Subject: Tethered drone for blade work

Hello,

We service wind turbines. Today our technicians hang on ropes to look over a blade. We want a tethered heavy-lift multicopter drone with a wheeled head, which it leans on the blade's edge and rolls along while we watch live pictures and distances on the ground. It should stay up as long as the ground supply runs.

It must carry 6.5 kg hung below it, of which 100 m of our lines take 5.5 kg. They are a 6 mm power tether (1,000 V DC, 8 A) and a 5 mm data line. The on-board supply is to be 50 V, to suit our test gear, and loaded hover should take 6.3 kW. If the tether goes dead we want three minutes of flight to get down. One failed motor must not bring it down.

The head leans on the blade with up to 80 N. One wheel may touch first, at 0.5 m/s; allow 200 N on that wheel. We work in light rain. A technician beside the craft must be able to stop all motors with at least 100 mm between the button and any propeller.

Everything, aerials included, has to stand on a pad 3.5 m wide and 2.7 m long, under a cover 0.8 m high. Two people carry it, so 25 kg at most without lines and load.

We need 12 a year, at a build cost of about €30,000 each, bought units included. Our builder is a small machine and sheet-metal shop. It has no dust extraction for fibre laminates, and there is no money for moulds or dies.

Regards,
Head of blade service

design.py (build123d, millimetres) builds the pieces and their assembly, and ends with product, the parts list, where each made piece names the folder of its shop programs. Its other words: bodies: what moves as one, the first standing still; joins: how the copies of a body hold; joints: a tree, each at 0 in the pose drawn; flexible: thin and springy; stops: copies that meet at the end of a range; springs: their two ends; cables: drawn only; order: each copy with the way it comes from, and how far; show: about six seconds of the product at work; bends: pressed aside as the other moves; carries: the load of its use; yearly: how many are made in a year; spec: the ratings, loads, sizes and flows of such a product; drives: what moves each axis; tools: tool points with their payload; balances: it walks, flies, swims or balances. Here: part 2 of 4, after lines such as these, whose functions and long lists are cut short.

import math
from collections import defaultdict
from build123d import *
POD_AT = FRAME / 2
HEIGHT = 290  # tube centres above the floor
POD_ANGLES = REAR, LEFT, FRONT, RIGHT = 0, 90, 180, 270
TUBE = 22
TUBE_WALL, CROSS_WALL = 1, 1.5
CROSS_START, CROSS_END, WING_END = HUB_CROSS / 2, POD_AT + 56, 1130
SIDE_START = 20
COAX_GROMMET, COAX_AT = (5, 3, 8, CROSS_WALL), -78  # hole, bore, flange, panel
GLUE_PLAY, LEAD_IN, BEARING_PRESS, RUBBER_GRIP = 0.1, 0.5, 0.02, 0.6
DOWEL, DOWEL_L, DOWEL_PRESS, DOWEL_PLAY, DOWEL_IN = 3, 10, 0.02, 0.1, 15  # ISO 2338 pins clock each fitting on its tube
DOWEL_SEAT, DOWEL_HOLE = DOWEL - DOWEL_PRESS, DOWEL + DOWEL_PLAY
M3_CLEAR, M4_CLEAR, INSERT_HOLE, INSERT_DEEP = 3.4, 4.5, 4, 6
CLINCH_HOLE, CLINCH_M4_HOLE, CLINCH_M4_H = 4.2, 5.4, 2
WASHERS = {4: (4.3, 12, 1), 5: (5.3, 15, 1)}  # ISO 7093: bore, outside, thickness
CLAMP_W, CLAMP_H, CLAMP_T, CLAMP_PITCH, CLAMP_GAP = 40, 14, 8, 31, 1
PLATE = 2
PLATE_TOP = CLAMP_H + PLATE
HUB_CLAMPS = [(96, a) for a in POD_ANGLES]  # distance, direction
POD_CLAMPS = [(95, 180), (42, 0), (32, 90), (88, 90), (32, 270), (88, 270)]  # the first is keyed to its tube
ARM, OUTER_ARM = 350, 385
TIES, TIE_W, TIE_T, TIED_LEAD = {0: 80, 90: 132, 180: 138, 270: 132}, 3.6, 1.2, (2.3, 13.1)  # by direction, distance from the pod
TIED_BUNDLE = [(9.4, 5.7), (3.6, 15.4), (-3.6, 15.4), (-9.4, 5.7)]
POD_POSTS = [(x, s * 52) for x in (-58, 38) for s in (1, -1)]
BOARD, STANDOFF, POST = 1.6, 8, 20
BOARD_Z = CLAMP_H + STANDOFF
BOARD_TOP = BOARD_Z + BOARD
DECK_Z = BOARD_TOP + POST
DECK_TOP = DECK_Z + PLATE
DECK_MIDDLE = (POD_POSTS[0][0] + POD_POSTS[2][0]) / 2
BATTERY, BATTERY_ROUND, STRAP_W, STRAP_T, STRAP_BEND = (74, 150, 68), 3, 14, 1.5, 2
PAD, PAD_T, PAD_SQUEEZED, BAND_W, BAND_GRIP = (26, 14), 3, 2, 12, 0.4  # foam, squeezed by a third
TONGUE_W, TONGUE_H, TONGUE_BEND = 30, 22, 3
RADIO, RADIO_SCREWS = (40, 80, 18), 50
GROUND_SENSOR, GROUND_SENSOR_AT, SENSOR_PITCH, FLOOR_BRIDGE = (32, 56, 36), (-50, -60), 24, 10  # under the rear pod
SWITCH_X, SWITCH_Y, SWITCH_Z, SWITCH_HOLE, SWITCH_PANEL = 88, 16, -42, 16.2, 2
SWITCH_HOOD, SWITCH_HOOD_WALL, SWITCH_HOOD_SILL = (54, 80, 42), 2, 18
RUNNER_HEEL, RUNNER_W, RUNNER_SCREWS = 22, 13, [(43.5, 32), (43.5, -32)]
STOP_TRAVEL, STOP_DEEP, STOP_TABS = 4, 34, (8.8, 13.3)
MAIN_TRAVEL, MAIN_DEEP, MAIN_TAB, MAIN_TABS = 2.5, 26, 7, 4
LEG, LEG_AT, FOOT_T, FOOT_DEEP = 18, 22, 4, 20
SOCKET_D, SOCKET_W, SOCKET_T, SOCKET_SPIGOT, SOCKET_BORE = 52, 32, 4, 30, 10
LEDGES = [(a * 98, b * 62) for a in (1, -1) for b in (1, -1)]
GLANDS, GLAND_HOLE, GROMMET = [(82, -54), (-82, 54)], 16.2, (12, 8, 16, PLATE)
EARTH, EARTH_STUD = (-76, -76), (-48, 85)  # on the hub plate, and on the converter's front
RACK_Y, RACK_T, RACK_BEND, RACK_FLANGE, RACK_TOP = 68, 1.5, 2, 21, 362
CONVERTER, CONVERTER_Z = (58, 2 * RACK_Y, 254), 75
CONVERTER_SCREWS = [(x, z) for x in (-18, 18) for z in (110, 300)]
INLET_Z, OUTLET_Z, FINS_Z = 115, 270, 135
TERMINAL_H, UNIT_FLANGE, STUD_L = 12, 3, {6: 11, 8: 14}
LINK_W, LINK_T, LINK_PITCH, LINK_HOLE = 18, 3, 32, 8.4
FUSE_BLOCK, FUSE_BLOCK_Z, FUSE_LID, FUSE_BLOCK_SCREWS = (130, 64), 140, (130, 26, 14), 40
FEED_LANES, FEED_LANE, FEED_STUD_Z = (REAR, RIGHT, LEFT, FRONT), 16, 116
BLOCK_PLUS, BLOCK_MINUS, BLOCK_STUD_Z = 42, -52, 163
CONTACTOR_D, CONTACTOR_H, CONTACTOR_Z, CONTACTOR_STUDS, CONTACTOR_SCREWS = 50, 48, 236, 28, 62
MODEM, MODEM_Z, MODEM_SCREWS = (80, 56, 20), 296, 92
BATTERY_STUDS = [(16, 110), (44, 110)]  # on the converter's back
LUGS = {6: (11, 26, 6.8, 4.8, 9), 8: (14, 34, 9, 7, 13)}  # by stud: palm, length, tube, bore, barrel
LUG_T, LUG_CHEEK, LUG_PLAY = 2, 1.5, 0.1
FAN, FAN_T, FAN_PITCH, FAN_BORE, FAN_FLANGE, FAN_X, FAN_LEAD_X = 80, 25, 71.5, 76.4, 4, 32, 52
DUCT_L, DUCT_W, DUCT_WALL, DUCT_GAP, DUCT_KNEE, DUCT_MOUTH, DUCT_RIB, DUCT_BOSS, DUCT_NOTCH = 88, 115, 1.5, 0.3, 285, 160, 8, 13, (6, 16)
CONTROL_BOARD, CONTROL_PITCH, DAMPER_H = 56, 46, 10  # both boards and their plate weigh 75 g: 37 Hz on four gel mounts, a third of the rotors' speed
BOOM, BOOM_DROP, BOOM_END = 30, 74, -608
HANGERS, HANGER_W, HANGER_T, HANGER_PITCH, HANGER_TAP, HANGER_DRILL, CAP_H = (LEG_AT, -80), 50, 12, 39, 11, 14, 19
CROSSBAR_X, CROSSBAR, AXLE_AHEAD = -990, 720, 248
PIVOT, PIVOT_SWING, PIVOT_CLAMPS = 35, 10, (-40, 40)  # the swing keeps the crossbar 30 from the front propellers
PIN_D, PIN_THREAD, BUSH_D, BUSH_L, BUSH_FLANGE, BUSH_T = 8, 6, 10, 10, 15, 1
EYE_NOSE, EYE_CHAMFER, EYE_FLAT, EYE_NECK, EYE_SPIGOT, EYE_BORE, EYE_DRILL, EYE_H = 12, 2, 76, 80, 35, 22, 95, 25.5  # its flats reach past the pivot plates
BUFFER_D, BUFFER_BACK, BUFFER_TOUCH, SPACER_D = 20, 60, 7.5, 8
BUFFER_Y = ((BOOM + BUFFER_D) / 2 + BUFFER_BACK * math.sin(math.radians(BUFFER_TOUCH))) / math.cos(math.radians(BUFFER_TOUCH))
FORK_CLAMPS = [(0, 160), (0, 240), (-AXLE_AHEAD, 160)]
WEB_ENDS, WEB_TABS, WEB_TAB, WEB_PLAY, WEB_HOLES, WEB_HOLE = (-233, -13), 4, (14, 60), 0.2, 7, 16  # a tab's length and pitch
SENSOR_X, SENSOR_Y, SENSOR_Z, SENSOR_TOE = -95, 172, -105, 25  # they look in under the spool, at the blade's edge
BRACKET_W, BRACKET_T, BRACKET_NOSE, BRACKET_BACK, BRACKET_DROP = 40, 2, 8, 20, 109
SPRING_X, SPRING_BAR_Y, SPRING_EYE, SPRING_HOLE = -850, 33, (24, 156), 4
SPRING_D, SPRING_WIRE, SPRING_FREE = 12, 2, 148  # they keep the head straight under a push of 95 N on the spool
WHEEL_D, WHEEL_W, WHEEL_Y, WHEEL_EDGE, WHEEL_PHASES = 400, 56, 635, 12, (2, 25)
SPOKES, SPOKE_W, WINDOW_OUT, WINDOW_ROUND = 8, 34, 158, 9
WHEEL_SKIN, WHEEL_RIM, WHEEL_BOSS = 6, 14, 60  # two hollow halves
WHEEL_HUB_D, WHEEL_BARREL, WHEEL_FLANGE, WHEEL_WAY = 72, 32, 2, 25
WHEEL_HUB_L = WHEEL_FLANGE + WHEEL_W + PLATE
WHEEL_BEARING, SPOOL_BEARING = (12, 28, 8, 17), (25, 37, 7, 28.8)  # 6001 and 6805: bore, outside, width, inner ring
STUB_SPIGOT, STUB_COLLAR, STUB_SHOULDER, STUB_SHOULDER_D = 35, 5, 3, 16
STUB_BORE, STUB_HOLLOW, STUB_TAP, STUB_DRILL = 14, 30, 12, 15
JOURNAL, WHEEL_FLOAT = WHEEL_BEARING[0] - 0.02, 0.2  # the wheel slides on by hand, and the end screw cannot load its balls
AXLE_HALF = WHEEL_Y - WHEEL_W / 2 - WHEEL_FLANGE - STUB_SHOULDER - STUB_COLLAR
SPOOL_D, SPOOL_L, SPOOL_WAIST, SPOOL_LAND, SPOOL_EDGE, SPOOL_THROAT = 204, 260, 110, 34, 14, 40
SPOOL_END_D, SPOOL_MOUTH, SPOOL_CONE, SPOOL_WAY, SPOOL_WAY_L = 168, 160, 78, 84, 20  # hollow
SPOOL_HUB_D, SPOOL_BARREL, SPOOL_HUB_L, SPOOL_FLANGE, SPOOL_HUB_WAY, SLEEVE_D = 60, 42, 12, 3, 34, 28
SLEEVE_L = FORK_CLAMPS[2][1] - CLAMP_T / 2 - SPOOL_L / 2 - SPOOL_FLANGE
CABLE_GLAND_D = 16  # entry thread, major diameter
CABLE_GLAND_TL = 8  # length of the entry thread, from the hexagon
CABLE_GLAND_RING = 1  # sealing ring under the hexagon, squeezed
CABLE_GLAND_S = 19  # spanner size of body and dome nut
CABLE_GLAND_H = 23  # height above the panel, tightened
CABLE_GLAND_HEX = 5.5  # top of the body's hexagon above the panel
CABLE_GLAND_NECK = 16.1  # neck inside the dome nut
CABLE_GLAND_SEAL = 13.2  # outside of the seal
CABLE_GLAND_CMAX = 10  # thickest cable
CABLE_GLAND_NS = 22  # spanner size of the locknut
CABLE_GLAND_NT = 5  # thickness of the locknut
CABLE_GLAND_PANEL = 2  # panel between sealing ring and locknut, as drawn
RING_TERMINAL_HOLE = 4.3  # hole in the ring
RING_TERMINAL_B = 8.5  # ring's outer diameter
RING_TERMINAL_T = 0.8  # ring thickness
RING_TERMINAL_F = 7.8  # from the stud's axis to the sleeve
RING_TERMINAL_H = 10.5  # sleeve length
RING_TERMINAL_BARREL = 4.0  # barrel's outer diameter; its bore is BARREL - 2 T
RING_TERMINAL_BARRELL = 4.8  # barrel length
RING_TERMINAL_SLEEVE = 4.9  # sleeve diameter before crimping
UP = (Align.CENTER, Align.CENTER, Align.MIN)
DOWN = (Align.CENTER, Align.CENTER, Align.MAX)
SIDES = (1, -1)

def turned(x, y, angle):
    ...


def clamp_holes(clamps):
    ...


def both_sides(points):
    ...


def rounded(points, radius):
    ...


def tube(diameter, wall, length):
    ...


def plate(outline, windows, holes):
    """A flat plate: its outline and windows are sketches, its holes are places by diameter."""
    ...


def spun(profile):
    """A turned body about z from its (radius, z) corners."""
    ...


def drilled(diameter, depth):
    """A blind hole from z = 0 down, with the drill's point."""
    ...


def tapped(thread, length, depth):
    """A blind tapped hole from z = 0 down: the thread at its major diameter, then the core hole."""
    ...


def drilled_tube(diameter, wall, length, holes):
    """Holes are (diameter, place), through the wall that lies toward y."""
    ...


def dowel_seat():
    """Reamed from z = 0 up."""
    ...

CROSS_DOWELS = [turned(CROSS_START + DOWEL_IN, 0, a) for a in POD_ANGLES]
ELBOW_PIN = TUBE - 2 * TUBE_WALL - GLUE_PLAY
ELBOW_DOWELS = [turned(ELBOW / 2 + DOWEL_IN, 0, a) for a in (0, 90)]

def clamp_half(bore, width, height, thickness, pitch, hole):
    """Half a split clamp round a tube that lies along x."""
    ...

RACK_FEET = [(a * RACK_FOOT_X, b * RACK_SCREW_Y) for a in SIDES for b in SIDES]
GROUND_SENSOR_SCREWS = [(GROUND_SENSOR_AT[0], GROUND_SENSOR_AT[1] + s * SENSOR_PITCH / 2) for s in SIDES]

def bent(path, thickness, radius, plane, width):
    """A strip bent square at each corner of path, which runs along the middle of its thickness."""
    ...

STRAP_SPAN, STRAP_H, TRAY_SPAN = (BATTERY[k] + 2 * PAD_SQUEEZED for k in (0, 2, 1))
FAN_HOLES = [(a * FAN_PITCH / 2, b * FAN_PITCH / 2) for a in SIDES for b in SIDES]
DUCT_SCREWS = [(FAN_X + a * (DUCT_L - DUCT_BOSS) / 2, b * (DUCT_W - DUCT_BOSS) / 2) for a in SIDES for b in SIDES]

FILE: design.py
def make_fan_duct():
    """Closes the converter's fins and joins them to the shelf, so that all of the fan's air passes between them."""
    back, top = CONVERTER[0] / 2 + DUCT_GAP, CONVERTER_Z + CONVERTER[2] + DUCT_GAP

    def section(inset, *foot):
        near, far = FAN_X - DUCT_L / 2 + inset, FAN_X + DUCT_L / 2 - inset
        Polygon(*foot, (back + DUCT_WALL - inset, DUCT_KNEE + inset), (far, top + inset), (far, RACK_TOP), (near, RACK_TOP), (near, top), (back, top), align=None)

    with BuildPart() as duct:
        with BuildSketch(Plane.XZ):
            section(0, (back, DUCT_MOUTH), (back + DUCT_WALL, DUCT_MOUTH))
        extrude(amount=DUCT_W / 2, both=True)
        with BuildSketch(*[Plane.XZ.offset(s * (DUCT_W - DUCT_WALL) / 2) for s in SIDES]):  # a rib down each edge
            Polygon((back, DUCT_MOUTH), (back + DUCT_WALL, DUCT_MOUTH), (back + DUCT_WALL + DUCT_RIB, top), (back, top), align=None)
        extrude(amount=DUCT_WALL / 2, both=True)
        with BuildSketch(Plane.XZ):
            section(DUCT_WALL)
        extrude(amount=DUCT_W / 2 - DUCT_WALL, both=True, mode=Mode.SUBTRACT)
        with Locations(*[(x, y, RACK_TOP) for x, y in DUCT_SCREWS]):
            Box(DUCT_BOSS, DUCT_BOSS, INSERT_DEEP + 2, align=DOWN)
            Cylinder(INSERT_HOLE / 2, INSERT_DEEP, align=DOWN, mode=Mode.SUBTRACT)
        with Locations((FAN_LEAD_X, DUCT_W / 2, RACK_TOP)):  # for the fan's lead
            Box(DUCT_NOTCH[0], 4 * DUCT_WALL, DUCT_NOTCH[1], align=DOWN, mode=Mode.SUBTRACT)
    return duct.part


def make_bus_link():
    with BuildPart() as link:
        with BuildSketch():
            SlotCenterToCenter(LINK_PITCH, LINK_W)
        extrude(amount=LINK_T)
        with GridLocations(LINK_PITCH, 0, 2, 1):
            Hole(LINK_HOLE / 2)
    return link.part


# ---- Boom and head

BOOM_START = CROSSBAR_X + PIVOT + EYE_NECK
HANGER_H = BOOM_DROP - PLATE_TOP
EYE_PIN = BOOM - 2 * TUBE_WALL - GLUE_PLAY
HANGER_WINDOW = (26, 30, 37)  # width, height, height of its middle


KEYED_Y = [*PIVOT_CLAMPS, *(s * FORK_CLAMPS[0][1] for s in SIDES)]
BOOM_HOLES = [(DOWEL_HOLE, at) for at in (DOWEL_IN, -POD_AT - HANGERS[0] - BOOM_START)]
CROSSBAR_HOLES = [(DOWEL_HOLE, CROSSBAR / 2 + y) for y in KEYED_Y]


def make_boom():
    return drilled_tube(BOOM, TUBE_WALL, BOOM_END - BOOM_START, BOOM_HOLES)


def make_crossbar():
    return drilled_tube(TUBE, TUBE_WALL, CROSSBAR, CROSSBAR_HOLES)


def make_axle():
    return tube(TUBE, TUBE_WALL, 2 * AXLE_HALF)


def make_boom_cap():
    return clamp_half(BOOM, HANGER_W, CAP_H, HANGER_T, HANGER_PITCH, M4_CLEAR)


def make_boom_hanger():
    with BuildPart() as hanger:
        with BuildSketch(Plane.YZ):
            with Locations((0, CLAMP_GAP / 2)):
                Rectangle(HANGER_W, HANGER_H - CLAMP_GAP / 2, align=(Align.CENTER, Align.MIN))
            Circle(BOOM / 2, mode=Mode.SUBTRACT)
            with Locations((0, HANGER_WINDOW[2])):
                RectangleRounded(*HANGER_WINDOW[:2], 6, mode=Mode.SUBTRACT)
        extrude(amount=HANGER_T / 2, both=True)
        with Locations(*[Location((0, s * HANGER_PITCH / 2, z), (turn, 0, 0)) for s in SIDES for z, turn in ((HANGER_H, 0), (CLAMP_GAP / 2, 180))]):
            add(tapped(4, HANGER_TAP, HANGER_DRILL), mode=Mode.SUBTRACT)
        dowel_seat()
    return hanger.part


def make_boom_eye():
    r, end = BOOM / 2, EYE_NECK + EYE_SPIGOT
    with BuildPart() as eye:
        with Locations(Plane.YZ):
            add(spun([(0, -EYE_NOSE), (r - EYE_CHAMFER, -EYE_NOSE), (r, EYE_CHAMFER - EYE_NOSE), (r, EYE_NECK), (EYE_PIN / 2, EYE_NECK), (EYE_PIN / 2, end - LEAD_IN), (EYE_PIN / 2 - LEAD_IN, end), (0, end)]))
        with Locations(Plane.YZ.offset(end)):
            add(drilled(EYE_BORE, EYE_DRILL), mode=Mode.SUBTRACT)
        with Locations(*[(EYE_FLAT, 0, s * (EYE_H + 10) / 2) for s in SIDES]):
            Box(2 * EYE_FLAT, 2 * BOOM, 10, align=(Align.MAX, Align.CENTER, Align.CENTER), mode=Mode.SUBTRACT)
        Hole(BUSH_D / 2)
        with Locations((EYE_NECK + DOWEL_IN, 0)):
            dowel_seat()
    return eye.part


BUFFERS = [(PIVOT + BUFFER_BACK, s * BUFFER_Y) for s in SIDES]


PIVOT_SCREWS = [(s * CLAMP_PITCH / 2, y) for y in PIVOT_CLAMPS for s in SIDES] + BUFFERS
UPPER_PIN_HOLE, LOWER_PIN_HOLE = PIN_D + 0.1, PIN_THREAD + 0.1


def pivot_plate(screw_hole, pin_hole):
    outline = both_sides([(PIVOT + BUFFER_BACK + 9, 41), (21, 47), (-21, 47)])
    windows = [both_sides([(18, 27), (-10, 27)]), both_sides([(PIVOT + BUFFER_BACK - 6, 25), (PIVOT + 17, 25)])]
    return plate(rounded(outline, 4), [rounded(w, 6) for w in windows], {screw_hole: PIVOT_SCREWS, pin_hole: [(PIVOT, 0)]})


def make_upper_pivot_plate():
    return pivot_plate(M3_CLEAR, UPPER_PIN_HOLE)


def make_lower_pivot_plate():
    return pivot_plate(CLINCH_HOLE, LOWER_PIN_HOLE)


SENSOR_SCREWS = [(SENSOR_X + x, SENSOR_Y + y) for x, y in (turned(0, s * SENSOR_PITCH / 2, SENSOR_TOE) for s in SIDES)]
FORK_SCREWS = [(x + s * CLAMP_PITCH / 2, y) for x, y in FORK_CLAMPS for s in SIDES]
WEB_X, WEB_Y = sum(WEB_ENDS) / 2, FORK_CLAMPS[0][1] - (CLAMP_T + PLATE) / 2 - WEB_PLAY


def make_fork_web():
    """Stands between the fork's plates, with its tabs in their slots, and makes a beam of them."""
    with BuildPart() as web:
        with BuildSketch():
            Rectangle(WEB_ENDS[1] - WEB_ENDS[0], 2 * CLAMP_H)
            with GridLocations(WEB_TAB[1], 0, WEB_TABS, 1):
                Rectangle(WEB_TAB[0], 2 * (PLATE_TOP - WEB_PLAY))
        extrude(amount=PLATE)
        with GridLocations(WEB_TAB[1] / 2, 0, WEB_HOLES, 1):
            Hole(WEB_HOLE / 2)
    return web.part


def fork_plate(holes):
    nose, (eye_x, eye_y) = -AXLE_AHEAD - 21, SPRING_EYE
    outline = [(nose, 150), (eye_x + 6, 150), (eye_x + 6, eye_y + 6), (21, eye_y + 14), (21, 249), (-21, 249), (nose, 171)]
    windows = [[(-222, 160), (-108, 160), (-108, 210), (-222, 174)], [(-82, 160), (-28, 160), (-28, 235), (-82, 218)], [(-11, 172), (11, 172), (11, 228), (-11, 228)]]
    with BuildSketch(mode=Mode.PRIVATE) as slots:
        with Locations((WEB_X, WEB_Y)), GridLocations(WEB_TAB[1], 0, WEB_TABS, 1):
            Rectangle(WEB_TAB[0] + WEB_PLAY, PLATE + WEB_PLAY)
    return plate(rounded(outline, 4), [slots.sketch, *(rounded(w, 5) for w in windows)], holes)


def make_upper_fork_plate():
    return fork_plate({M3_CLEAR: FORK_SCREWS + SENSOR_SCREWS, SPRING_HOLE: [SPRING_EYE]})


def make_lower_fork_plate():
    return fork_plate({CLINCH_HOLE: FORK_SCREWS, M3_CLEAR: SENSOR_SCREWS})


def make_spacer():
    return tube(SPACER_D, (SPACER_D - M3_CLEAR) / 2, 2 * CLAMP_H)


def make_spring_bar():
    outline = rounded(both_sides([(6, SPRING_BAR_Y + 6), (-6, SPRING_BAR_Y + 6)]), 5)
    return plate(outline, [], {M4_CLEAR: [(0, s * HANGER_PITCH / 2) for s in SIDES], SPRING_HOLE: [(0, s * SPRING_BAR_Y) for s in SIDES]})


SENSOR_BELOW = SENSOR_Z + PLATE_TOP


def make_sensor_bracket():
    back = BRACKET_BACK + BRACKET_T / 2
    with BuildPart() as bracket:
        add(bent([(-BRACKET_NOSE, -BRACKET_T / 2), (back, -BRACKET_T / 2), (back, -BRACKET_DROP)], BRACKET_T, RACK_BEND, Plane.XZ, BRACKET_W))
        with Locations(Plane.XY, Plane.YZ.offset(back) * Pos(0, SENSOR_BELOW)):
            with Locations(*[(0, s * SENSOR_PITCH / 2) for s in SIDES]):
                Cylinder(M3_CLEAR / 2, 4 * BRACKET_T, mode=Mode.SUBTRACT)
    return bracket.part


def wheel_window(wall=0):
    """The first window, half a pitch from x, or the outside of the wall round it."""
    half = 180 / SPOKES
    apex, out = (SPOKE_W / 2 - wall) / math.sin(math.radians(half)), WINDOW_OUT + wall
    return rounded([turned(*p, half) for p in ((apex, 0), *((out, -s * (out - apex) * math.tan(math.radians(half))) for s in SIDES))], WINDOW_ROUND + wall)


def make_wheel_half():
    """Two of these are bonded face to face at z = 0."""
    with BuildPart() as half:
        Cylinder(WHEEL_D / 2, WHEEL_W / 2, align=UP)
        fillet(half.edges().group_by(Axis.Z)[-1], WHEEL_EDGE)
        with BuildSketch():
            Circle(WHEEL_D / 2 - WHEEL_RIM)
            Circle(WHEEL_BOSS / 2, mode=Mode.SUBTRACT)
            with PolarLocations(0, SPOKES):
                add(wheel_window(WHEEL_SKIN), mode=Mode.SUBTRACT)
        extrude(amount=WHEEL_W / 2 - WHEEL_SKIN, mode=Mode.SUBTRACT)
        with BuildSketch():
            with PolarLocations(0, SPOKES):
                add(wheel_window())
        extrude(amount=WHEEL_W, mode=Mode.SUBTRACT)
        Hole(WHEEL_BARREL / 2 + GLUE_PLAY)
    return half.part


WHEEL_HUB_SEAT, SPOOL_HUB_SEAT = (bearing[1] - BEARING_PRESS for bearing in (WHEEL_BEARING, SPOOL_BEARING))


def make_wheel_hub():
    seat, deep, way, r, end = WHEEL_HUB_SEAT / 2, WHEEL_BEARING[2], WHEEL_WAY / 2, WHEEL_BARREL / 2, WHEEL_HUB_L
    with BuildPart() as hub:
        add(spun([(seat + LEAD_IN, 0), (WHEEL_HUB_D / 2, 0), (WHEEL_HUB_D / 2, WHEEL_FLANGE), (r, WHEEL_FLANGE), (r, end - LEAD_IN), (r - LEAD_IN, end), (seat + LEAD_IN, end), (seat, end - LEAD_IN),
                  (seat, end - deep), (way, end - deep), (way, deep), (seat, deep), (seat, LEAD_IN)]))
    return hub.part


def make_hub_ring():
    return plate(Circle(WHEEL_HUB_D / 2), [], {WHEEL_BARREL + 0.3: [(0, 0)]})


STUB_END = STUB_COLLAR + STUB_SHOULDER + WHEEL_HUB_L + WHEEL_FLOAT


def make_stub_axle():
    pin, journal, neck = ELBOW_PIN / 2, JOURNAL / 2, STUB_COLLAR + STUB_SHOULDER
    with BuildPart() as stub:
        add(spun([(0, -STUB_SPIGOT), (pin - LEAD_IN, -STUB_SPIGOT), (pin, LEAD_IN - STUB_SPIGOT), (pin, 0), (TUBE / 2, 0), (TUBE / 2, STUB_COLLAR), (STUB_SHOULDER_D / 2, STUB_COLLAR),
                  (STUB_SHOULDER_D / 2, neck), (journal, neck), (journal, STUB_END - LEAD_IN), (journal - LEAD_IN, STUB_END), (0, STUB_END)]))
        with Locations(Location((0, 0, -STUB_SPIGOT), (180, 0, 0))):
            add(drilled(STUB_BORE, STUB_HOLLOW), mode=Mode.SUBTRACT)
        with Locations((0, 0, STUB_END)):
            add(tapped(5, STUB_TAP, STUB_DRILL), mode=Mode.SUBTRACT)
    return stub.part


SPOOL_SEAT, SPOOL_RECESS = SPOOL_BARREL + 2 * GLUE_PLAY, SPOOL_END_D + 2 * GLUE_PLAY
SPOOL_INSIDE = [(SPOOL_RECESS / 2, SPOOL_L / 2), *((d / 2, SPOOL_L / 2 - SPOOL_HUB_L) for d in (SPOOL_RECESS, SPOOL_MOUTH)), (SPOOL_MOUTH / 2, SPOOL_CONE), (SPOOL_WAY / 2, SPOOL_WAY_L / 2)]


def spool_profile():
    """The outside, as (radius, z), from the bore at one end to the bore at the other."""
    r, end, slope = SPOOL_D / 2, SPOOL_L / 2, SPOOL_L / 2 - SPOOL_LAND
    corners = both_sides([(SPOOL_RECESS / 2, end), (r, end), (r, slope)])
    corners.insert(3, (SPOOL_WAIST / 2 - 5, 0))
    return FilletPolyline(*corners, radius=[SPOOL_EDGE, SPOOL_EDGE, SPOOL_THROAT, SPOOL_EDGE, SPOOL_EDGE])


def make_spool():
    with BuildPart() as spool:
        with BuildSketch(Plane.XZ):
            with BuildLine():
                spool_profile()
                Polyline(*both_sides(SPOOL_INSIDE))
            make_face()
        revolve(axis=Axis.Z)
    return spool.part


def make_spool_end():
    return tube(SPOOL_END_D, (SPOOL_END_D - SPOOL_SEAT) / 2, SPOOL_HUB_L)


def make_spool_hub():
    seat, deep, r, way = SPOOL_HUB_SEAT / 2, SPOOL_FLANGE - SPOOL_BEARING[2], SPOOL_BARREL / 2, SPOOL_HUB_WAY / 2
    with BuildPart() as hub:
        add(spun([(way, -SPOOL_HUB_L), (r - LEAD_IN, -SPOOL_HUB_L), (r, LEAD_IN - SPOOL_HUB_L), (r, 0), (SPOOL_HUB_D / 2, 0), (SPOOL_HUB_D / 2, SPOOL_FLANGE),
                  (seat + LEAD_IN, SPOOL_FLANGE), (seat, SPOOL_FLANGE - LEAD_IN), (seat, deep), (way, deep)]))
    return hub.part


SLEEVE_BORE, SLEEVE_SEAT, SLEEVE_NOSE = TUBE + 0.2, SPOOL_BEARING[0] + 0.01, SPOOL_BEARING[2] + 1  # it slides on the drawn tube


def make_spool_sleeve():
    seat, end = SLEEVE_SEAT / 2, -SLEEVE_NOSE
    with BuildPart() as sleeve:
        add(spun([(SLEEVE_BORE / 2, end), (seat - LEAD_IN, end), (seat, end + LEAD_IN), (seat, 0), (SLEEVE_D / 2, 0), (SLEEVE_D / 2, SLEEVE_L), (SLEEVE_BORE / 2, SLEEVE_L)]))
    return sleeve.part


# ---- Bought units

def cap_screw(d, length):
    """ISO 4762."""
    with BuildPart() as screw:
        Cylinder({3: 5.5, 4: 7}[d] / 2, d, align=UP)
        Cylinder(d / 2, length, align=DOWN)
        with BuildSketch(Plane.XY.offset(d)):
            RegularPolygon({3: 2.5, 4: 3}[d] / 2, 6, major_radius=False)
        extrude(amount=-0.55 * d, mode=Mode.SUBTRACT)
    return screw.part


def button_screw(d, length):
    """ISO 7380."""
    with BuildPart() as screw:
        add(spun([(0, -length), (d / 2, -length), (d / 2, 0), (0.95 * d, 0), (0.95 * d, 0.1 * d), (0.75 * d, 0.37 * d), (0.4 * d, 0.55 * d), (0, 0.55 * d)]))
        with BuildSketch(Plane.XY.offset(0.55 * d)):
            RegularPolygon(0.3 * d, 6, major_radius=False)
        extrude(amount=-0.35 * d, mode=Mode.SUBTRACT)
    return screw.part


def make_shell_screw():
    return spun([(0, -16), (0.3, -16), (1.45, -13.7), (1.45, 0), (2.75, 0), (2.75, 1.4), (1.8, 2.4), (0, 2.4)])


def nut(d, locking=True):
    """ISO 10511, or ISO 4032 without its nylon ring."""
    flats, body, height = {3: (5.5, 2.4, 4), 4: (7, 3.2, 5), 6: (10, 5.2, 7), 8: (13, 6.8, 9.2)}[d]
    with BuildPart() as hexagon:
        with BuildSketch():
            RegularPolygon(flats / 2, 6, major_radius=False)
        extrude(amount=body)
        if locking:
            Cylinder(0.46 * flats, height, align=UP)
        Hole(d / 2)
    return hexagon.part


def clinch_nut(d):
    shank, body, height = {3: (CLINCH_HOLE, 6.3, 1.5), 4: (CLINCH_M4_HOLE, 7.9, CLINCH_M4_H)}[d]
    return spun([(d / 2, -0.9), (shank / 2, -0.9), (shank / 2, 0), (body / 2, 0), (body / 2, height), (d / 2, height)])


def large_washer(d):
    bore, outside, thickness = WASHERS[d]
    return tube(outside, (outside - bore) / 2, thickness)


def make_dowel():
    r = DOWEL / 2
    return spun([(0, 0), (r - 0.3, 0), (r, 0.3), (r, DOWEL_L - 0.3), (r - 0.3, DOWEL_L), (0, DOWEL_L)])


def tube_lug(stud):
    """Its palm lies on z = 0, and the wire leaves along x."""
    palm, length, outside, bore, barrel = LUGS[stud]
    end = length - palm / 2
    with BuildPart() as lug:
        with BuildSketch():
            Circle(palm / 2)
            Rectangle(palm / 2 + 0.1, palm, align=(Align.MIN, Align.CENTER))
            Circle(stud / 2 + 0.2, mode=Mode.SUBTRACT)
        extrude(amount=LUG_T)
        with BuildSketch(Plane.YZ.offset(palm / 2) * Pos(0, LUG_T / 2)):
            RectangleRounded(palm, LUG_T, 0.4)
        with BuildSketch(Plane.YZ.offset(end - barrel) * Pos(0, outside / 2)):
            RectangleRounded(outside, outside, outside / 2 - 0.02)
        loft()
        with Locations(Plane.YZ.offset(end) * Pos(0, outside / 2)):
            Cylinder(outside / 2, barrel, align=DOWN)
            Cylinder(bore / 2, barrel, align=DOWN, mode=Mode.SUBTRACT)
    return lug.part


def make_deck_post():
    with BuildPart() as post:
        with BuildSketch():
            RegularPolygon(2.75, 6, major_radius=False, rotation=30)
        extrude(amount=POST)
        Cylinder(1.5, 6, align=DOWN)
        with Locations((0, 0, POST)):
            Cylinder(1.5, 6, align=DOWN, mode=Mode.SUBTRACT)
    return post.part


def make_damper():
    return spun([(0, -5), (1.5, -5), (1.5, 0), (4, 0), (4, 2), (3.3, DAMPER_H / 2), (4, DAMPER_H - 2), (4, DAMPER_H), (1.5, DAMPER_H), (1.5, DAMPER_H - 5), (0, DAMPER_H - 5)])


def ferrule(diameter, wall, end, deep):
    r, bore = diameter / 2 + wall, (diameter - RUBBER_GRIP) / 2
    return spun([(0, 0), (bore, 0), (bore, 1 - deep), (bore + 0.7, -deep), (r - 0.5, -deep), (r, end - 2), (r - 2, end), (0, end)])


def plug(diameter, wall):
    r = (diameter + RUBBER_GRIP) / 2 - wall
    return spun([(0, 0), (r - 2.5, 0), (r - 2.5, -11), (r - 0.8, -11), (r, -9.5), (r, 0), (diameter / 2, 0), (diameter / 2, 2), (diameter / 2 - 1, 3), (0, 3)])


def grommet(hole, bore, flange, panel):
    """In a panel from z = 0 down; each flange is as thick as the panel."""
    rim = [(bore / 2, 1.5 * panel), (flange / 2 - 0.5, 1.5 * panel), (flange / 2, panel), (flange / 2, panel / 2), (hole / 2, panel / 2)]
    return spun([(r, z - panel / 2) for r, z in both_sides(rim)])


def make_cable_tie():
    """Drawn tight round a tube that lies along x, with two leads or a guide's tongue on top of it."""
    with BuildPart() as tie:
        with BuildSketch(Plane.YZ):
            with BuildSketch(mode=Mode.PRIVATE) as bundle:
                Circle(TUBE / 2)
                Polygon(*TIED_BUNDLE, align=None)
            add(offset(bundle.sketch, TIE_T, mode=Mode.PRIVATE))
            add(bundle.sketch, mode=Mode.SUBTRACT)
        extrude(amount=TIE_W / 2, both=True)
        with Locations((0, 0, -(TUBE + TIE_T) / 2)):
            Box(6.2, 6.4, 4.6, align=DOWN)
    return tie.part


def make_ring_terminal_terminal():
    with BuildPart() as terminal:
        with BuildSketch():
            Circle(RING_TERMINAL_B / 2)
            with Locations((RING_TERMINAL_F / 2 - 0.1, 0)):
                Rectangle(RING_TERMINAL_F - 0.2, 0.85 * RING_TERMINAL_BARREL)  # the neck, which runs into the barrel
            Circle(RING_TERMINAL_HOLE / 2, mode=Mode.SUBTRACT)
        extrude(amount=RING_TERMINAL_T)
        with BuildSketch(Plane.YZ.offset(RING_TERMINAL_F - 0.8)):
            with Locations((0, RING_TERMINAL_BARREL / 2)):
                Circle(RING_TERMINAL_BARREL / 2)
                Circle(RING_TERMINAL_BARREL / 2 - RING_TERMINAL_T, mode=Mode.SUBTRACT)
        extrude(amount=RING_TERMINAL_BARRELL)
    return terminal.part


def make_ring_terminal_sleeve():
    with BuildPart() as sleeve:
        with BuildSketch(Plane.YZ.offset(RING_TERMINAL_F)):
            with Locations((0, RING_TERMINAL_BARREL / 2)):
                Circle(RING_TERMINAL_SLEEVE / 2)
                Circle(RING_TERMINAL_BARREL / 2 + 0.03, mode=Mode.SUBTRACT)
        extrude(amount=RING_TERMINAL_H)
        fillet(sleeve.edges().filter_by(GeomType.CIRCLE).group_by(Axis.X)[-1].sort_by(SortBy.RADIUS)[-1], 0.2)
    return sleeve.part


def make_eye_bolt():
    with BuildPart() as bolt:
        add(spun([(0, -13), (3, -13), (3, 0), (10, 0), (10, 2.7), (2.2, 6), (0, 6)]))
        with Locations(Location((0, 0, 18), (90, 0, 0))):
            Torus(14, 4)
    return bolt.part


def cable_gland_helper(s, z, h):
    with BuildPart() as hexagon:
        with Locations((0, 0, z)):
            Cylinder(0.578 * s, h, align=(Align.CENTER, Align.CENTER, Align.MIN))
        chamfer(hexagon.faces().sort_by(Axis.Z)[-1].edges(), 0.05 * s)
        with BuildSketch(Plane.XY.offset(z)):
            RegularPolygon(s / 2, 6, major_radius=False)
        extrude(amount=h, mode=Mode.INTERSECT)
    return hexagon.part


def make_cable_gland_body():
    r, top, end = CABLE_GLAND_D / 2, 0.66 * CABLE_GLAND_H, CABLE_GLAND_RING - CABLE_GLAND_TL
    with BuildPart() as body:
        add(cable_gland_helper(CABLE_GLAND_S, CABLE_GLAND_RING, CABLE_GLAND_HEX - CABLE_GLAND_RING))
        with BuildSketch(Plane.XZ):  # entry thread below, neck for the dome nut above
            Polygon((0, end), (r - 0.7, end), (r, end + 0.7), (r, CABLE_GLAND_RING + 0.5), (CABLE_GLAND_NECK / 2, CABLE_GLAND_RING + 0.5), (CABLE_GLAND_NECK / 2, top), (0, top), align=None)
        revolve(axis=Axis.Z)
        with BuildSketch(Plane.XZ):  # cable bore, and the pocket of the seal
            Polygon((0, -CABLE_GLAND_TL - 1), (CABLE_GLAND_CMAX / 2 + 0.4, -CABLE_GLAND_TL - 1), (CABLE_GLAND_CMAX / 2 + 0.4, CABLE_GLAND_HEX), (CABLE_GLAND_SEAL / 2, CABLE_GLAND_HEX), (CABLE_GLAND_SEAL / 2, top + 1), (0, top + 1), align=None)
        revolve(axis=Axis.Z, mode=Mode.SUBTRACT)
    return body.part


def make_cable_gland_seal():
    with BuildPart() as seal:
        with BuildSketch(Plane.XZ):
            Polygon((CABLE_GLAND_CMAX / 2, CABLE_GLAND_HEX), (CABLE_GLAND_SEAL / 2 - 0.05, CABLE_GLAND_HEX), (CABLE_GLAND_SEAL / 2 - 0.05, 0.7 * CABLE_GLAND_H), (CABLE_GLAND_CMAX / 2 + 0.6, 0.93 * CABLE_GLAND_H), (CABLE_GLAND_CMAX / 2, 0.93 * CABLE_GLAND_H), align=None)
        revolve(axis=Axis.Z)
        with BuildSketch():  # the sealing ring under the hexagon
            Circle(CABLE_GLAND_S / 2)
            Circle(CABLE_GLAND_D / 2 + 0.1, mode=Mode.SUBTRACT)
        extrude(amount=CABLE_GLAND_RING)
    return seal.part


def make_cable_gland_dome_nut():
    low, mouth = CABLE_GLAND_HEX + 1, CABLE_GLAND_CMAX / 2 + 0.7
    with BuildPart() as nut:
        add(cable_gland_helper(CABLE_GLAND_S, low, 0.64 * CABLE_GLAND_H - low))
        with BuildSketch(Plane.XZ):  # the rounded dome
            with BuildLine():
                Polyline((0, low), (0.48 * CABLE_GLAND_S, low), (0.48 * CABLE_GLAND_S, 0.7 * CABLE_GLAND_H))
                RadiusArc((0.48 * CABLE_GLAND_S, 0.7 * CABLE_GLAND_H), (mouth + 0.5, CABLE_GLAND_H), -0.42 * CABLE_GLAND_S)
                Polyline((mouth + 0.5, CABLE_GLAND_H), (0, CABLE_GLAND_H), (0, low))
            make_face()
        revolve(axis=Axis.Z)
        with BuildSketch(Plane.XZ):  # thread, then the cone that squeezes the seal
            Polygon((0, low - 1), (CABLE_GLAND_NECK / 2 + 0.05, low - 1), (CABLE_GLAND_NECK / 2 + 0.05, 0.67 * CABLE_GLAND_H), (CABLE_GLAND_SEAL / 2, 0.7 * CABLE_GLAND_H + 0.1), (mouth, 0.93 * CABLE_GLAND_H), (mouth, CABLE_GLAND_H + 1), (0, CABLE_GLAND_H + 1), align=None)
        revolve(axis=Axis.Z, mode=Mode.SUBTRACT)
    return nut.part


def make_cable_gland_locknut():
    with BuildPart() as nut:
        add(cable_gland_helper(CABLE_GLAND_NS, CABLE_GLAND_PANEL, CABLE_GLAND_NT), rotation=(180, 0, 0))
        Cylinder(CABLE_GLAND_D / 2 + 0.05, 4 * CABLE_GLAND_H, mode=Mode.SUBTRACT)
    return nut.part


def make_battery():
    with BuildPart() as pack:
        Box(*BATTERY, align=UP)
        fillet(pack.edges(), BATTERY_ROUND)
    return pack.part


def make_pod_unit():
    """The finned case of a radio or a video encoder."""
    with BuildPart() as case:
        Box(*RADIO, align=UP)
        fillet(case.edges().filter_by(Axis.Z), 3)
        with Locations((0, 0, RADIO[2])), GridLocations(6, 0, 5, 1):
            Box(3, RADIO[1], 5, mode=Mode.SUBTRACT)
        with GridLocations(0, RADIO_SCREWS, 1, 2):
            Cylinder(1.5, 6, align=UP, mode=Mode.SUBTRACT)
    return case.part


FRONT_FACE, BACK_FACE = (Plane((s * CONVERTER[0] / 2, 0, 0), (0, s, 0), (s, 0, 0)) for s in (-1, 1))
LINK_Z = BLOCK_STUD_Z + LINK_PITCH
CONTACTOR_AT = BLOCK_PLUS - CONTACTOR_STUDS / 2
SOURCE_STUDS = [(BLOCK_PLUS - CONTACTOR_STUDS - LINK_PITCH, LINK_Z), (BLOCK_MINUS, LINK_Z)]
SWITCHED_STUDS = [(CONTACTOR_AT + s * CONTACTOR_STUDS / 2, LINK_Z) for s in SIDES]
BLOCK_STUDS = [(BLOCK_PLUS, BLOCK_STUD_Z), (BLOCK_MINUS, BLOCK_STUD_Z)]
FEED_STUDS = [((3.5 - k) * FEED_LANE, FEED_STUD_Z) for k in range(8)]
FRONT_SCREWS = {name: [(x + s * pitch / 2, z) for s in SIDES] for name, x, z, pitch in (
    ("Fuse block", 0, BLOCK_STUD_Z, FUSE_BLOCK_SCREWS), ("Contactor", CONTACTOR_AT, CONTACTOR_Z, CONTACTOR_SCREWS), ("Data modem", 0, MODEM_Z, MODEM_SCREWS))}
FLANK_HOLES = [Plane((x, s * RACK_Y, z), (1, 0, 0), (0, s, 0)) for x, z in CONVERTER_SCREWS for s in SIDES]
FRONT_HOLES = [FRONT_FACE * Pos(*at) for pair in FRONT_SCREWS.values() for at in pair]
FRONT_STUDS, BACK_STUDS = ([face * Pos(*at) for at in studs] for face, studs in ((FRONT_FACE, SOURCE_STUDS), (BACK_FACE, BATTERY_STUDS)))


def stud(d):
    """On its terminal, which stands on z = 0."""
    Cylinder(d, TERMINAL_H, align=UP)
    Cylinder(d / 2, TERMINAL_H + STUD_L[d], align=UP)


def lug_seat(d):
    """A stud between two cheeks, which keep its lug from turning while the nut is tightened."""
    stud(d)
    with GridLocations(LUGS[d][0] + 2 * LUG_PLAY + LUG_CHEEK, 0, 2, 1):
        Box(LUG_CHEEK, FEED_LANE, TERMINAL_H + LUG_T, align=UP)


def screw_seats(name):
    with Locations(*[(x, z, UNIT_FLANGE) for x, z in FRONT_SCREWS[name]]):
        Hole(M4_CLEAR / 2, UNIT_FLANGE)
        Cylinder(4.5, TERMINAL_H, align=UP, mode=Mode.SUBTRACT)

def make_converter():
    deep, wide, high = CONVERTER
    with BuildPart() as converter:
        with Locations((0, 0, CONVERTER_Z)):
            Box(*CONVERTER, align=UP)
        with Locations((deep / 2, 0, FINS_Z)), GridLocations(0, 10, 1, 11):  # cooling fins
            Box(44, 7, high, align=UP, mode=Mode.SUBTRACT)
        with Locations(Plane.YZ.offset(deep / 2) * Pos(GLANDS[0][1], INLET_Z)):  # sealed, keyed socket for the tether
            Cylinder(11, 18, align=UP)
        with Locations(*FRONT_STUDS):
            stud(8)
        with Locations(*BACK_STUDS):
            lug_seat(8)
        with Locations(Plane.YZ.offset(-deep / 2) * Pos(*EARTH_STUD)):
            Cylinder(3.5, 8, align=DOWN)
        with Locations(*FLANK_HOLES, *FRONT_HOLES):
            Cylinder(2, 8, align=DOWN, mode=Mode.SUBTRACT)
    return converter.part


def make_contactor():
    with BuildPart() as contactor:
        with Locations((CONTACTOR_AT, CONTACTOR_Z)):
            Cylinder(CONTACTOR_D / 2, CONTACTOR_H, align=UP)
            Box(CONTACTOR_SCREWS + 12, 20, UNIT_FLANGE, align=UP)
            Box(CONTACTOR_D - 2, CONTACTOR_Z - LINK_Z + 10, TERMINAL_H - 1, align=(Align.CENTER, Align.MAX, Align.MIN))
        with Locations(*SWITCHED_STUDS):
            stud(8)
        screw_seats("Contactor")
    return contactor.part


def make_fuse_block():
    with BuildPart() as block:
        with Locations((0, FUSE_BLOCK_Z)):
            Box(*FUSE_BLOCK, TERMINAL_H - 1, align=UP)
        with Locations((0, FUSE_BLOCK_Z, TERMINAL_H - 1)):  # the lid over fuses and bars
            Box(*FUSE_LID, align=UP)
        with Locations(*BLOCK_STUDS):
            stud(8)
        with Locations(*FEED_STUDS):
            lug_seat(6)
        screw_seats("Fuse block")
    return block.part


def make_modem():
    with BuildPart() as modem:
        with Locations((0, MODEM_Z)):
            Box(*MODEM, align=UP)
            Box(MODEM_SCREWS + 12, 20, UNIT_FLANGE, align=UP)
        screw_seats("Data modem")
    return modem.part


def make_fan_frame():
    with BuildPart() as frame:
        with BuildSketch(Plane.XY, Plane.XY.offset(FAN_T - FAN_FLANGE)):
            RectangleRounded(FAN, FAN, 3.5)
        extrude(amount=FAN_FLANGE)
        Cylinder(FAN / 2 - 0.2, FAN_T, align=UP)
        Hole(FAN_BORE / 2)
        Cylinder(17.5, 3, align=UP)
        with PolarLocations(0, 2, angular_range=180):
            Box(FAN_BORE + 1, 4, 3, align=UP)
        with Locations(*FAN_HOLES):
            Hole(2.15)
    return frame.part


def make_fan_rotor():
    with BuildPart() as rotor:
        with Locations((0, 0, 3)):
            Cylinder(17.5, FAN_T - 3.5, align=UP)
        with Locations((0, 0, 14)), PolarLocations(25, 7):
            Box(21, 22, 1.2, rotation=(45, 0, 0))
    return rotor.part


def make_stop_body():
    return spun([(0, -9.5), (8, -9.5), (8, 0), (10, 0), (10, 4), (9, 5), (6.7, 5), (6.7, 0), (0, 0)])


def make_stop_head():
    return spun([(0, 4.2), (6.56, 4.2), (6.56, 13), (15, 13), (15, 20), (13, 25), (8, 27), (0, 27)])


def make_stop_nut():
    with BuildPart() as ring:
        with BuildSketch(Plane.XY.offset(-SWITCH_PANEL)):
            Circle(10)
            with PolarLocations(10, 12):
                Circle(1, mode=Mode.SUBTRACT)
            Circle(8, mode=Mode.SUBTRACT)
        extrude(amount=-4)
    return ring.part


def make_stop_contacts():
    with BuildPart() as contacts:
        with BuildSketch(Plane.XY.offset(-9.5)):
            RectangleRounded(20, 20, 2)
        extrude(amount=-6)
        with Locations((0, 0, 6 - STOP_DEEP)):
            Box(17.3, 17.8, 13, align=UP)
            with GridLocations(*STOP_TABS, 2, 2):  # solder tabs
                Box(2.8, 0.5, 6, align=DOWN)
    return contacts.part


def make_main_switch_body():
    with BuildPart() as body:
        add(spun([(0, -MAIN_DEEP), (7, -MAIN_DEEP), (7, -15), (8, -15), (8, 0), (9, 0), (9, 1.2), (8.2, 2), (6.1, 2), (6.1, -3.1), (0, -3.1)]))
        with Locations((0, 0, -MAIN_DEEP)), GridLocations(MAIN_TABS, 0, 3, 1):  # solder tabs
            Box(0.5, 2.8, MAIN_TAB, align=DOWN)
    return body.part


def make_main_switch_button():
    return spun([(0, -0.5), (6, -0.5), (6, 2.3), (0, 2.3)])


def make_main_switch_nut():
    with BuildPart() as ring:
        with BuildSketch(Plane.XY.offset(-SWITCH_PANEL)):
            RegularPolygon(9, 6, major_radius=False)
            Circle(8, mode=Mode.SUBTRACT)
        extrude(amount=-3)
    return ring.part


def sensor(size, lenses):
    """A case that looks along -x, tapped twice in its back."""
    with BuildPart() as case:
        Box(*size, align=(Align.MAX, Align.CENTER, Align.CENTER))
        fillet(case.edges().filter_by(Axis.X), 5)
        for y, diameter, length in lenses:
            with Locations(Plane.ZY.offset(size[0]) * Pos(0, y)):
                Cylinder(diameter / 2, length, align=UP)
            with Locations(Plane.ZY.offset(size[0] + length) * Pos(0, y)):
                Cylinder(diameter / 2 - 2, 2, align=DOWN, mode=Mode.SUBTRACT)
        with Locations(*[Plane.YZ * Pos(0, s * SENSOR_PITCH / 2) for s in SIDES]):
            Cylinder(1.5, 6, align=DOWN, mode=Mode.SUBTRACT)
    return case.part


def make_camera():
    return sensor((40, 42, 42), [(0, 28, 18)])


def make_range_sensor():
    return sensor((40, 46, 40), [(s * 11, 20, 14) for s in SIDES])


def make_ground_sensor():
    return sensor(GROUND_SENSOR, [(-12, 24, 10), (14, 20, 6)])


def make_pivot_screw():
    shoulder = 2 * CLAMP_H + PLATE
    with BuildPart() as screw:
        add(spun([(0, -11), (PIN_THREAD / 2, -11), (PIN_THREAD / 2, 0), (PIN_D / 2 - 0.01, 0), (PIN_D / 2 - 0.01, shoulder), (6.5, shoulder), (6.5, shoulder + 5.5), (0, shoulder + 5.5)]))
        with BuildSketch(Plane.XY.offset(shoulder + 5.5)):
            RegularPolygon(2, 6, major_radius=False)
        extrude(amount=-3.3, mode=Mode.SUBTRACT)
    return screw.part


def make_pivot_bush():
    bore = PIN_D / 2 + 0.02
    return spun([(bore, BUSH_T - BUSH_L), (BUSH_D / 2 - 0.3, BUSH_T - BUSH_L), (BUSH_D / 2, BUSH_T - BUSH_L + 0.8), (BUSH_D / 2, 0), (BUSH_FLANGE / 2, 0), (BUSH_FLANGE / 2, BUSH_T), (bore, BUSH_T)])


def inner_ring(bore, outside, width, step):
    return tube(step, (step - bore) / 2, width)


def outer_ring(bore, outside, width, step):
    seal = step / 2 + 0.05
    return spun([(seal, 0.3), (outside / 2 - 2, 0.3), (outside / 2 - 2, 0), (outside / 2, 0), (outside / 2, width), (outside / 2 - 2, width), (outside / 2 - 2, width - 0.3), (seal, width - 0.3)])


SPRING_ENDS = [(Vector(SPRING_X, s * SPRING_BAR_Y, HEIGHT - BOOM_DROP + CAP_H + PLATE / 2),
                Vector(CROSSBAR_X + SPRING_EYE[0], s * SPRING_EYE[1], HEIGHT - BOOM_DROP + CLAMP_H + PLATE / 2)) for s in SIDES]
SPRING_SPAN = (SPRING_ENDS[0][1] - SPRING_ENDS[0][0]).length


def make_centring_spring():
    r, wire = (SPRING_D - SPRING_WIRE) / 2, SPRING_WIRE / 2
    loop = SPRING_HOLE / 2 + math.sqrt((r - wire) ** 2 - (PLATE / 2) ** 2) - 0.03
    with BuildPart() as spring:
        with Locations((0, 0, loop + r - wire)):
            add(tube(SPRING_D, SPRING_WIRE, SPRING_SPAN - 2 * (loop + r - wire)))
        for z, way in ((loop, 1), (SPRING_SPAN - loop, -1)):
            with Locations(Location((0, 0, z), (90, 0, 0))):
                Torus(r, wire)
            with Locations((0, 0, z + way * r)):
                Box(SPRING_WIRE, 2 * r, SPRING_WIRE + 0.2)
    return spring.part


# ---- Where each copy stands, what it moves with, and when it goes in

PLACES, BODIES, JOINS, ORDER = defaultdict(list), defaultdict(list), [], []
FLIP = Rot(180, 0, 0)
CENTRE = Pos(0, 0, HEIGHT)
PODS = {a: CENTRE * Rot(0, 0, a) * Pos(POD_AT, 0) for a in POD_ANGLES}
HEAD = Pos(CROSSBAR_X, 0, HEIGHT - BOOM_DROP)
ALONG_X = Location(Plane.YZ)  # a piece's z along x, its y up
ABOVE, BELOW = (0, 0, 1), (0, 0, -1)
EAST, WEST, NORTH, SOUTH = (1, 0, 0), (-1, 0, 0), (0, 1, 0), (0, -1, 0)


def copy(piece, place, body="frame"):
    PLACES[piece].append(place)
    BODIES[body].append(f"{piece}-{len(PLACES[piece])}")
    return BODIES[body][-1]


def copies(piece, place, spots, z=0, turn=Location(), body="frame"):
    return [copy(piece, place * Pos(x, y, z) * turn, body) for x, y in spots]


def point(place, *xyz):
    return list((place * Pos(*xyz)).position)


def heading(place, *xyz):
    return [round(b - a, 6) for a, b in zip(point(place, 0, 0, 0), point(place, *xyz))]


def put(names, way=None, travel=40):
    step = {"put": [names] if isinstance(names, str) else names}
    return {**step, "from": list(way), "travel": travel} if way else step


def group(name, *steps):
    ORDER.append({"group": name, "steps": list(steps)})
    return "@" + name


def join(names, host, how):
    JOINS.extend([name, host, how] for name in ([names] if isinstance(names, str) else names))


def clamp_pairs(place, clamps, keyed=(), body="frame"):
    """The lower and the upper halves of clamps, given as places, and the dowels of those that are keyed."""
    lower = [copy("Tube clamp", place * at * FLIP, body) for at in clamps]
    upper = [copy("Keyed clamp" if k in keyed else "Tube clamp", place * at, body) for k, at in enumerate(clamps)]
    return lower, upper, [pin for k in keyed for pin in dowels(upper[k], place * clamps[k], [(0, 0)], CLAMP_H, body)]


def polar(clamps):
    return [Rot(0, 0, a) * Pos(r, 0) for r, a in clamps]


def pressed(piece, host, place, spots, z, turn=Location(), body="frame"):
    names = copies(piece, place, spots, z, turn, body)
    join(names, host, "press")
    return names


def dowels(host, place, spots, top, body="frame"):
    return pressed("Dowel", host, place, spots, top - DOWEL_L, body=body)


# Hub
hub_floor, hub_plate = copy("Hub floor", CENTRE * Pos(0, 0, -PLATE_TOP)), copy("Hub plate", CENTRE * Pos(0, 0, CLAMP_H))
hub_lower, hub_upper, _ = clamp_pairs(CENTRE, polar(HUB_CLAMPS))
hub_cross = copy("Hub cross", CENTRE)
radials = {a: copy("Wing tube" if a in (LEFT, RIGHT) else "Cross tube", CENTRE * Rot(0, 0, a) * Pos(CROSS_START, 0) * ALONG_X) for a in POD_ANGLES}
join(list(radials.values()), hub_cross, "glue")
for k, (r, a) in enumerate(HUB_CLAMPS):
    join(hub_upper[k], radials[a], "clamp")
star = group("radial tubes", put(hub_cross), *(put(radials[a], heading(PODS[a], *EAST), 60) for a in POD_ANGLES), put(dowels(hub_cross, CENTRE, CROSS_DOWELS, TUBE / 2), ABOVE))
ORDER += [put(hub_floor), put(pressed("Clinch nut", hub_floor, CENTRE, clamp_holes(HUB_CLAMPS), -PLATE_TOP, FLIP), BELOW),
          *(put([copy(f"Gland {part}", CENTRE * Pos(x, y, -PLATE_TOP) * FLIP) for part in ("body", "seal", "dome")], BELOW) for x, y in GLANDS),
          put(copies("Gland nut", CENTRE, GLANDS, -PLATE_TOP, FLIP), ABOVE),
          put(hub_lower, ABOVE), put(star, ABOVE), put(copy("Eye bolt", CENTRE * Pos(0, 0, -PLATE_TOP) * FLIP), BELOW), put(hub_upper, ABOVE)]
hub_top = group("hub plate", put(hub_plate), put(pressed("Clinch nut", hub_plate, CENTRE, RACK_FEET + LEDGES, CLAMP_H, FLIP), BELOW),
                put(pressed("Clinch nut M4", hub_plate, CENTRE, [EARTH], PLATE_TOP) + copies("Grommet", CENTRE, GLANDS, PLATE_TOP), ABOVE))
lug_at = CENTRE * Pos(*EARTH, PLATE_TOP + CLINCH_M4_H) * Rot(0, 0, 90)
ORDER += [put(hub_top, ABOVE), put(copies("Screw M3x35", CENTRE, clamp_holes(HUB_CLAMPS), PLATE_TOP), ABOVE, 60),
          put([copy("Earth lug", lug_at), copy("Earth lug sleeve", lug_at)], ABOVE), put(copy("Button screw M4x6", lug_at * Pos(0, 0, RING_TERMINAL_T)), ABOVE),
          put([copy("Aerial grommet", PODS[a] * Pos(COAX_AT, 0, TUBE / 2)) for a in (LEFT, RIGHT)], ABOVE)]

# Side tubes, bonded in pairs to their elbows
side_tubes = {(a, side): copy("Side tube", PODS[a] * Rot(0, 0, side) * Pos(SIDE_START, 0) * ALONG_X) for a in POD_ANGLES for side in (90, 270)}
corners = []
for a in POD_ANGLES:
    at = PODS[a] * Pos(0, POD_AT) * Rot(0, 0, 180)
    elbow = copy("Corner elbow", at)
    pair = side_tubes[a, 90], side_tubes[(a + 90) % 360, 270]
    join(pair, elbow, "glue")
    corners.append(group(f"corner {a}", put(elbow), put(pair[0], heading(PODS[a], 0, -1, 0)), put(pair[1], heading(PODS[a], -1, 0, 0)),
                         put(dowels(elbow, at, ELBOW_DOWELS, TUBE / 2), ABOVE)))


def leg(piece, place, name):
    socket, shank = copy("Leg socket", place * FLIP), copy(piece, place * FLIP * Pos(0, 0, SOCKET_T))
    foot = copy("Foot", Pos(*point(place, 0, 0, 0)[:2], FOOT_T) * FLIP)
    join(shank, socket, "glue")
    join(foot, shank, "press")
    return group(name, put(socket), put(shank, BELOW), put(foot, BELOW))


# Switch hood, with the stop button and the battery's main switch
STOP_AT, MAIN_AT = [PODS[REAR] * (Plane.YZ.offset(SWITCH_X) * Pos(s * SWITCH_Y, SWITCH_Z)) for s in SIDES]
switch_hood = group("switch hood", put(copy("Switch hood", PODS[REAR])),
                    put([copy("Emergency stop body", STOP_AT), copy("Emergency stop head", STOP_AT, "stop head")], EAST),
                    put(copy("Emergency stop nut", STOP_AT), WEST), put(copy("Emergency stop contacts", STOP_AT), WEST),
                    put([copy("Main switch body", MAIN_AT), copy("Main switch button", MAIN_AT, "main button")], EAST), put(copy("Main switch nut", MAIN_AT), WEST))

# Pods: floors with their legs or the boom's hangers, clamps, plates, boards and decks
LEG_SCREWS = [(LEG_AT, s * HANGER_PITCH / 2) for s in SIDES]
HANGER_SCREWS = [(x, s * HANGER_PITCH / 2) for x in HANGERS for s in SIDES]
floors, tops, layers = [], [], defaultdict(list)
for a, pod in PODS.items():
    floor, top = copy("Pod floor", pod * Pos(0, 0, -PLATE_TOP)), copy("Pod plate", pod * Pos(0, 0, CLAMP_H))
    lower, upper, pins = clamp_pairs(pod, polar(POD_CLAMPS), [0])
    for k, (r, side) in enumerate(POD_CLAMPS):
        join(upper[k], side_tubes.get((a, side), radials[a]), "clamp")
    if a == FRONT:
        hangers = copies("Boom hanger", pod, [(x, 0) for x in HANGERS], -BOOM_DROP)
        under = [put(hangers, BELOW), put(dowels(hangers[0], pod, [(HANGERS[0], 0)], HANGER_WINDOW[2] - HANGER_WINDOW[1] / 2 - BOOM_DROP), BELOW),
                 put(copies("Washer M4", pod, HANGER_SCREWS, -CLAMP_H), ABOVE), put(copies("Button screw M4x12", pod, HANGER_SCREWS, WASHERS[4][2] - CLAMP_H), ABOVE)]
    else:
        under = [put(pressed("Clinch nut M4", floor, pod, LEG_SCREWS, -CLAMP_H), ABOVE), put(leg("Leg", pod * Pos(LEG_AT, 0, -PLATE_TOP), f"leg {a}"), BELOW),
                 put(copies("Button screw M4x10", pod, LEG_SCREWS, -PLATE_TOP - SOCKET_T, FLIP), BELOW)]
    if a == REAR:
        under += [put(pressed("Clinch nut", floor, pod, RUNNER_SCREWS, -CLAMP_H), ABOVE),
                  put(copy("Ground sensor", pod * Location(Plane((*GROUND_SENSOR_AT, -PLATE_TOP), ABOVE, NORTH))), BELOW), put(copies("Button screw M3x6", pod, GROUND_SENSOR_SCREWS, -CLAMP_H), ABOVE)]
    floors.append(group(f"pod floor {a}", put(floor), put(pressed("Clinch nut", floor, pod, clamp_holes(POD_CLAMPS), -PLATE_TOP, FLIP), BELOW), *under, put(lower, ABOVE)))
    tops.append(group(f"pod plate {a}", put(top), put(pressed("Standoff", top, pod, POD_POSTS, CLAMP_H), BELOW)))
    layers["clamps"] += upper
    layers["dowels"] += pins
    layers["screws"] += copies("Screw M3x35", pod, clamp_holes(POD_CLAMPS), PLATE_TOP)
    layers["boards"].append(copy("Pod board", pod * Pos(0, 0, BOARD_Z)))
    layers["posts"] += copies("Deck post", pod, POD_POSTS, BOARD_TOP)
    on_deck = pod * Pos(DECK_MIDDLE, 0, DECK_TOP)
    if a == REAR:  # the battery offsets the head's weight
        tray = copy("Battery tray", on_deck * Pos(0, 0, -PLATE) * Rot(0, 0, 90))
        pads = [copy("Battery pad", on_deck * Location(Plane((0, s * TRAY_SPAN / 2, TONGUE_H - PAD[1] / 2 - 1), (1, 0, 0), (0, -s, 0)))) for s in SIDES]
        bands = [copy("Battery band", on_deck * Pos(0, y + BAND_W / 2, STRAP_H / 2) * Rot(90, 0, 0)) for x, y in POD_POSTS[:2]]
        straps = copies("Battery strap", on_deck, [(0, y) for x, y in POD_POSTS[:2]])
        pack = copy("Battery", on_deck * Pos(0, 0, PAD_SQUEEZED))
        join(pads, tray, "glue")
        join(bands, pack, "press")
        battery = group("battery", put(pack), *(put(band, (0, s, 0)) for band, s in zip(bands, SIDES)))
        layers["decks"].append(group("battery tray", put(tray), put(pads, ABOVE)))
    else:
        deck, unit = copy("Pod deck", pod * Pos(0, 0, DECK_Z)), copy("Video encoder" if a == FRONT else "Radio", on_deck)
        screws = copies("Button screw M3x6", on_deck, [(0, s * RADIO_SCREWS / 2) for s in SIDES], -PLATE, FLIP)
        layers["decks"].append(group(f"deck {a}", put(deck), put(unit, ABOVE), put(screws, BELOW)))
    layers["deck screws"] += copies("Button screw M3x8" if a == REAR else "Button screw M3x6", pod, POD_POSTS, DECK_TOP + STRAP_T * (a == REAR))
ORDER += [*(put(floor, BELOW) for floor in floors), *(put(corner, ABOVE) for corner in corners), put(layers["clamps"], ABOVE), put(layers["dowels"], ABOVE),
          *(put(top, ABOVE) for top in tops), put(layers["screws"], ABOVE, 60), put(layers["boards"], ABOVE), put(layers["posts"], ABOVE),
          *(put(deck, ABOVE) for deck in layers["decks"]), put(battery, ABOVE), put(straps, ABOVE, 90), put(layers["deck screws"], ABOVE),
          put(switch_hood, BELOW), put(copies("Button screw M3x12", PODS[REAR], RUNNER_SCREWS, SWITCH_Z + SWITCH_HOOD[2] / 2 - SWITCH_HOOD_WALL, FLIP), BELOW, 60)]

# Rotor stations: on each arm two speed controllers in a shell, and a motor above and below the tube
ARMS = [(a, side, OUTER_ARM if side == 0 else ARM) for a in POD_ANGLES for side in (90, 180, 270, 0) if side or a in (LEFT, RIGHT)]
ROTORS, stations = [], defaultdict(list)
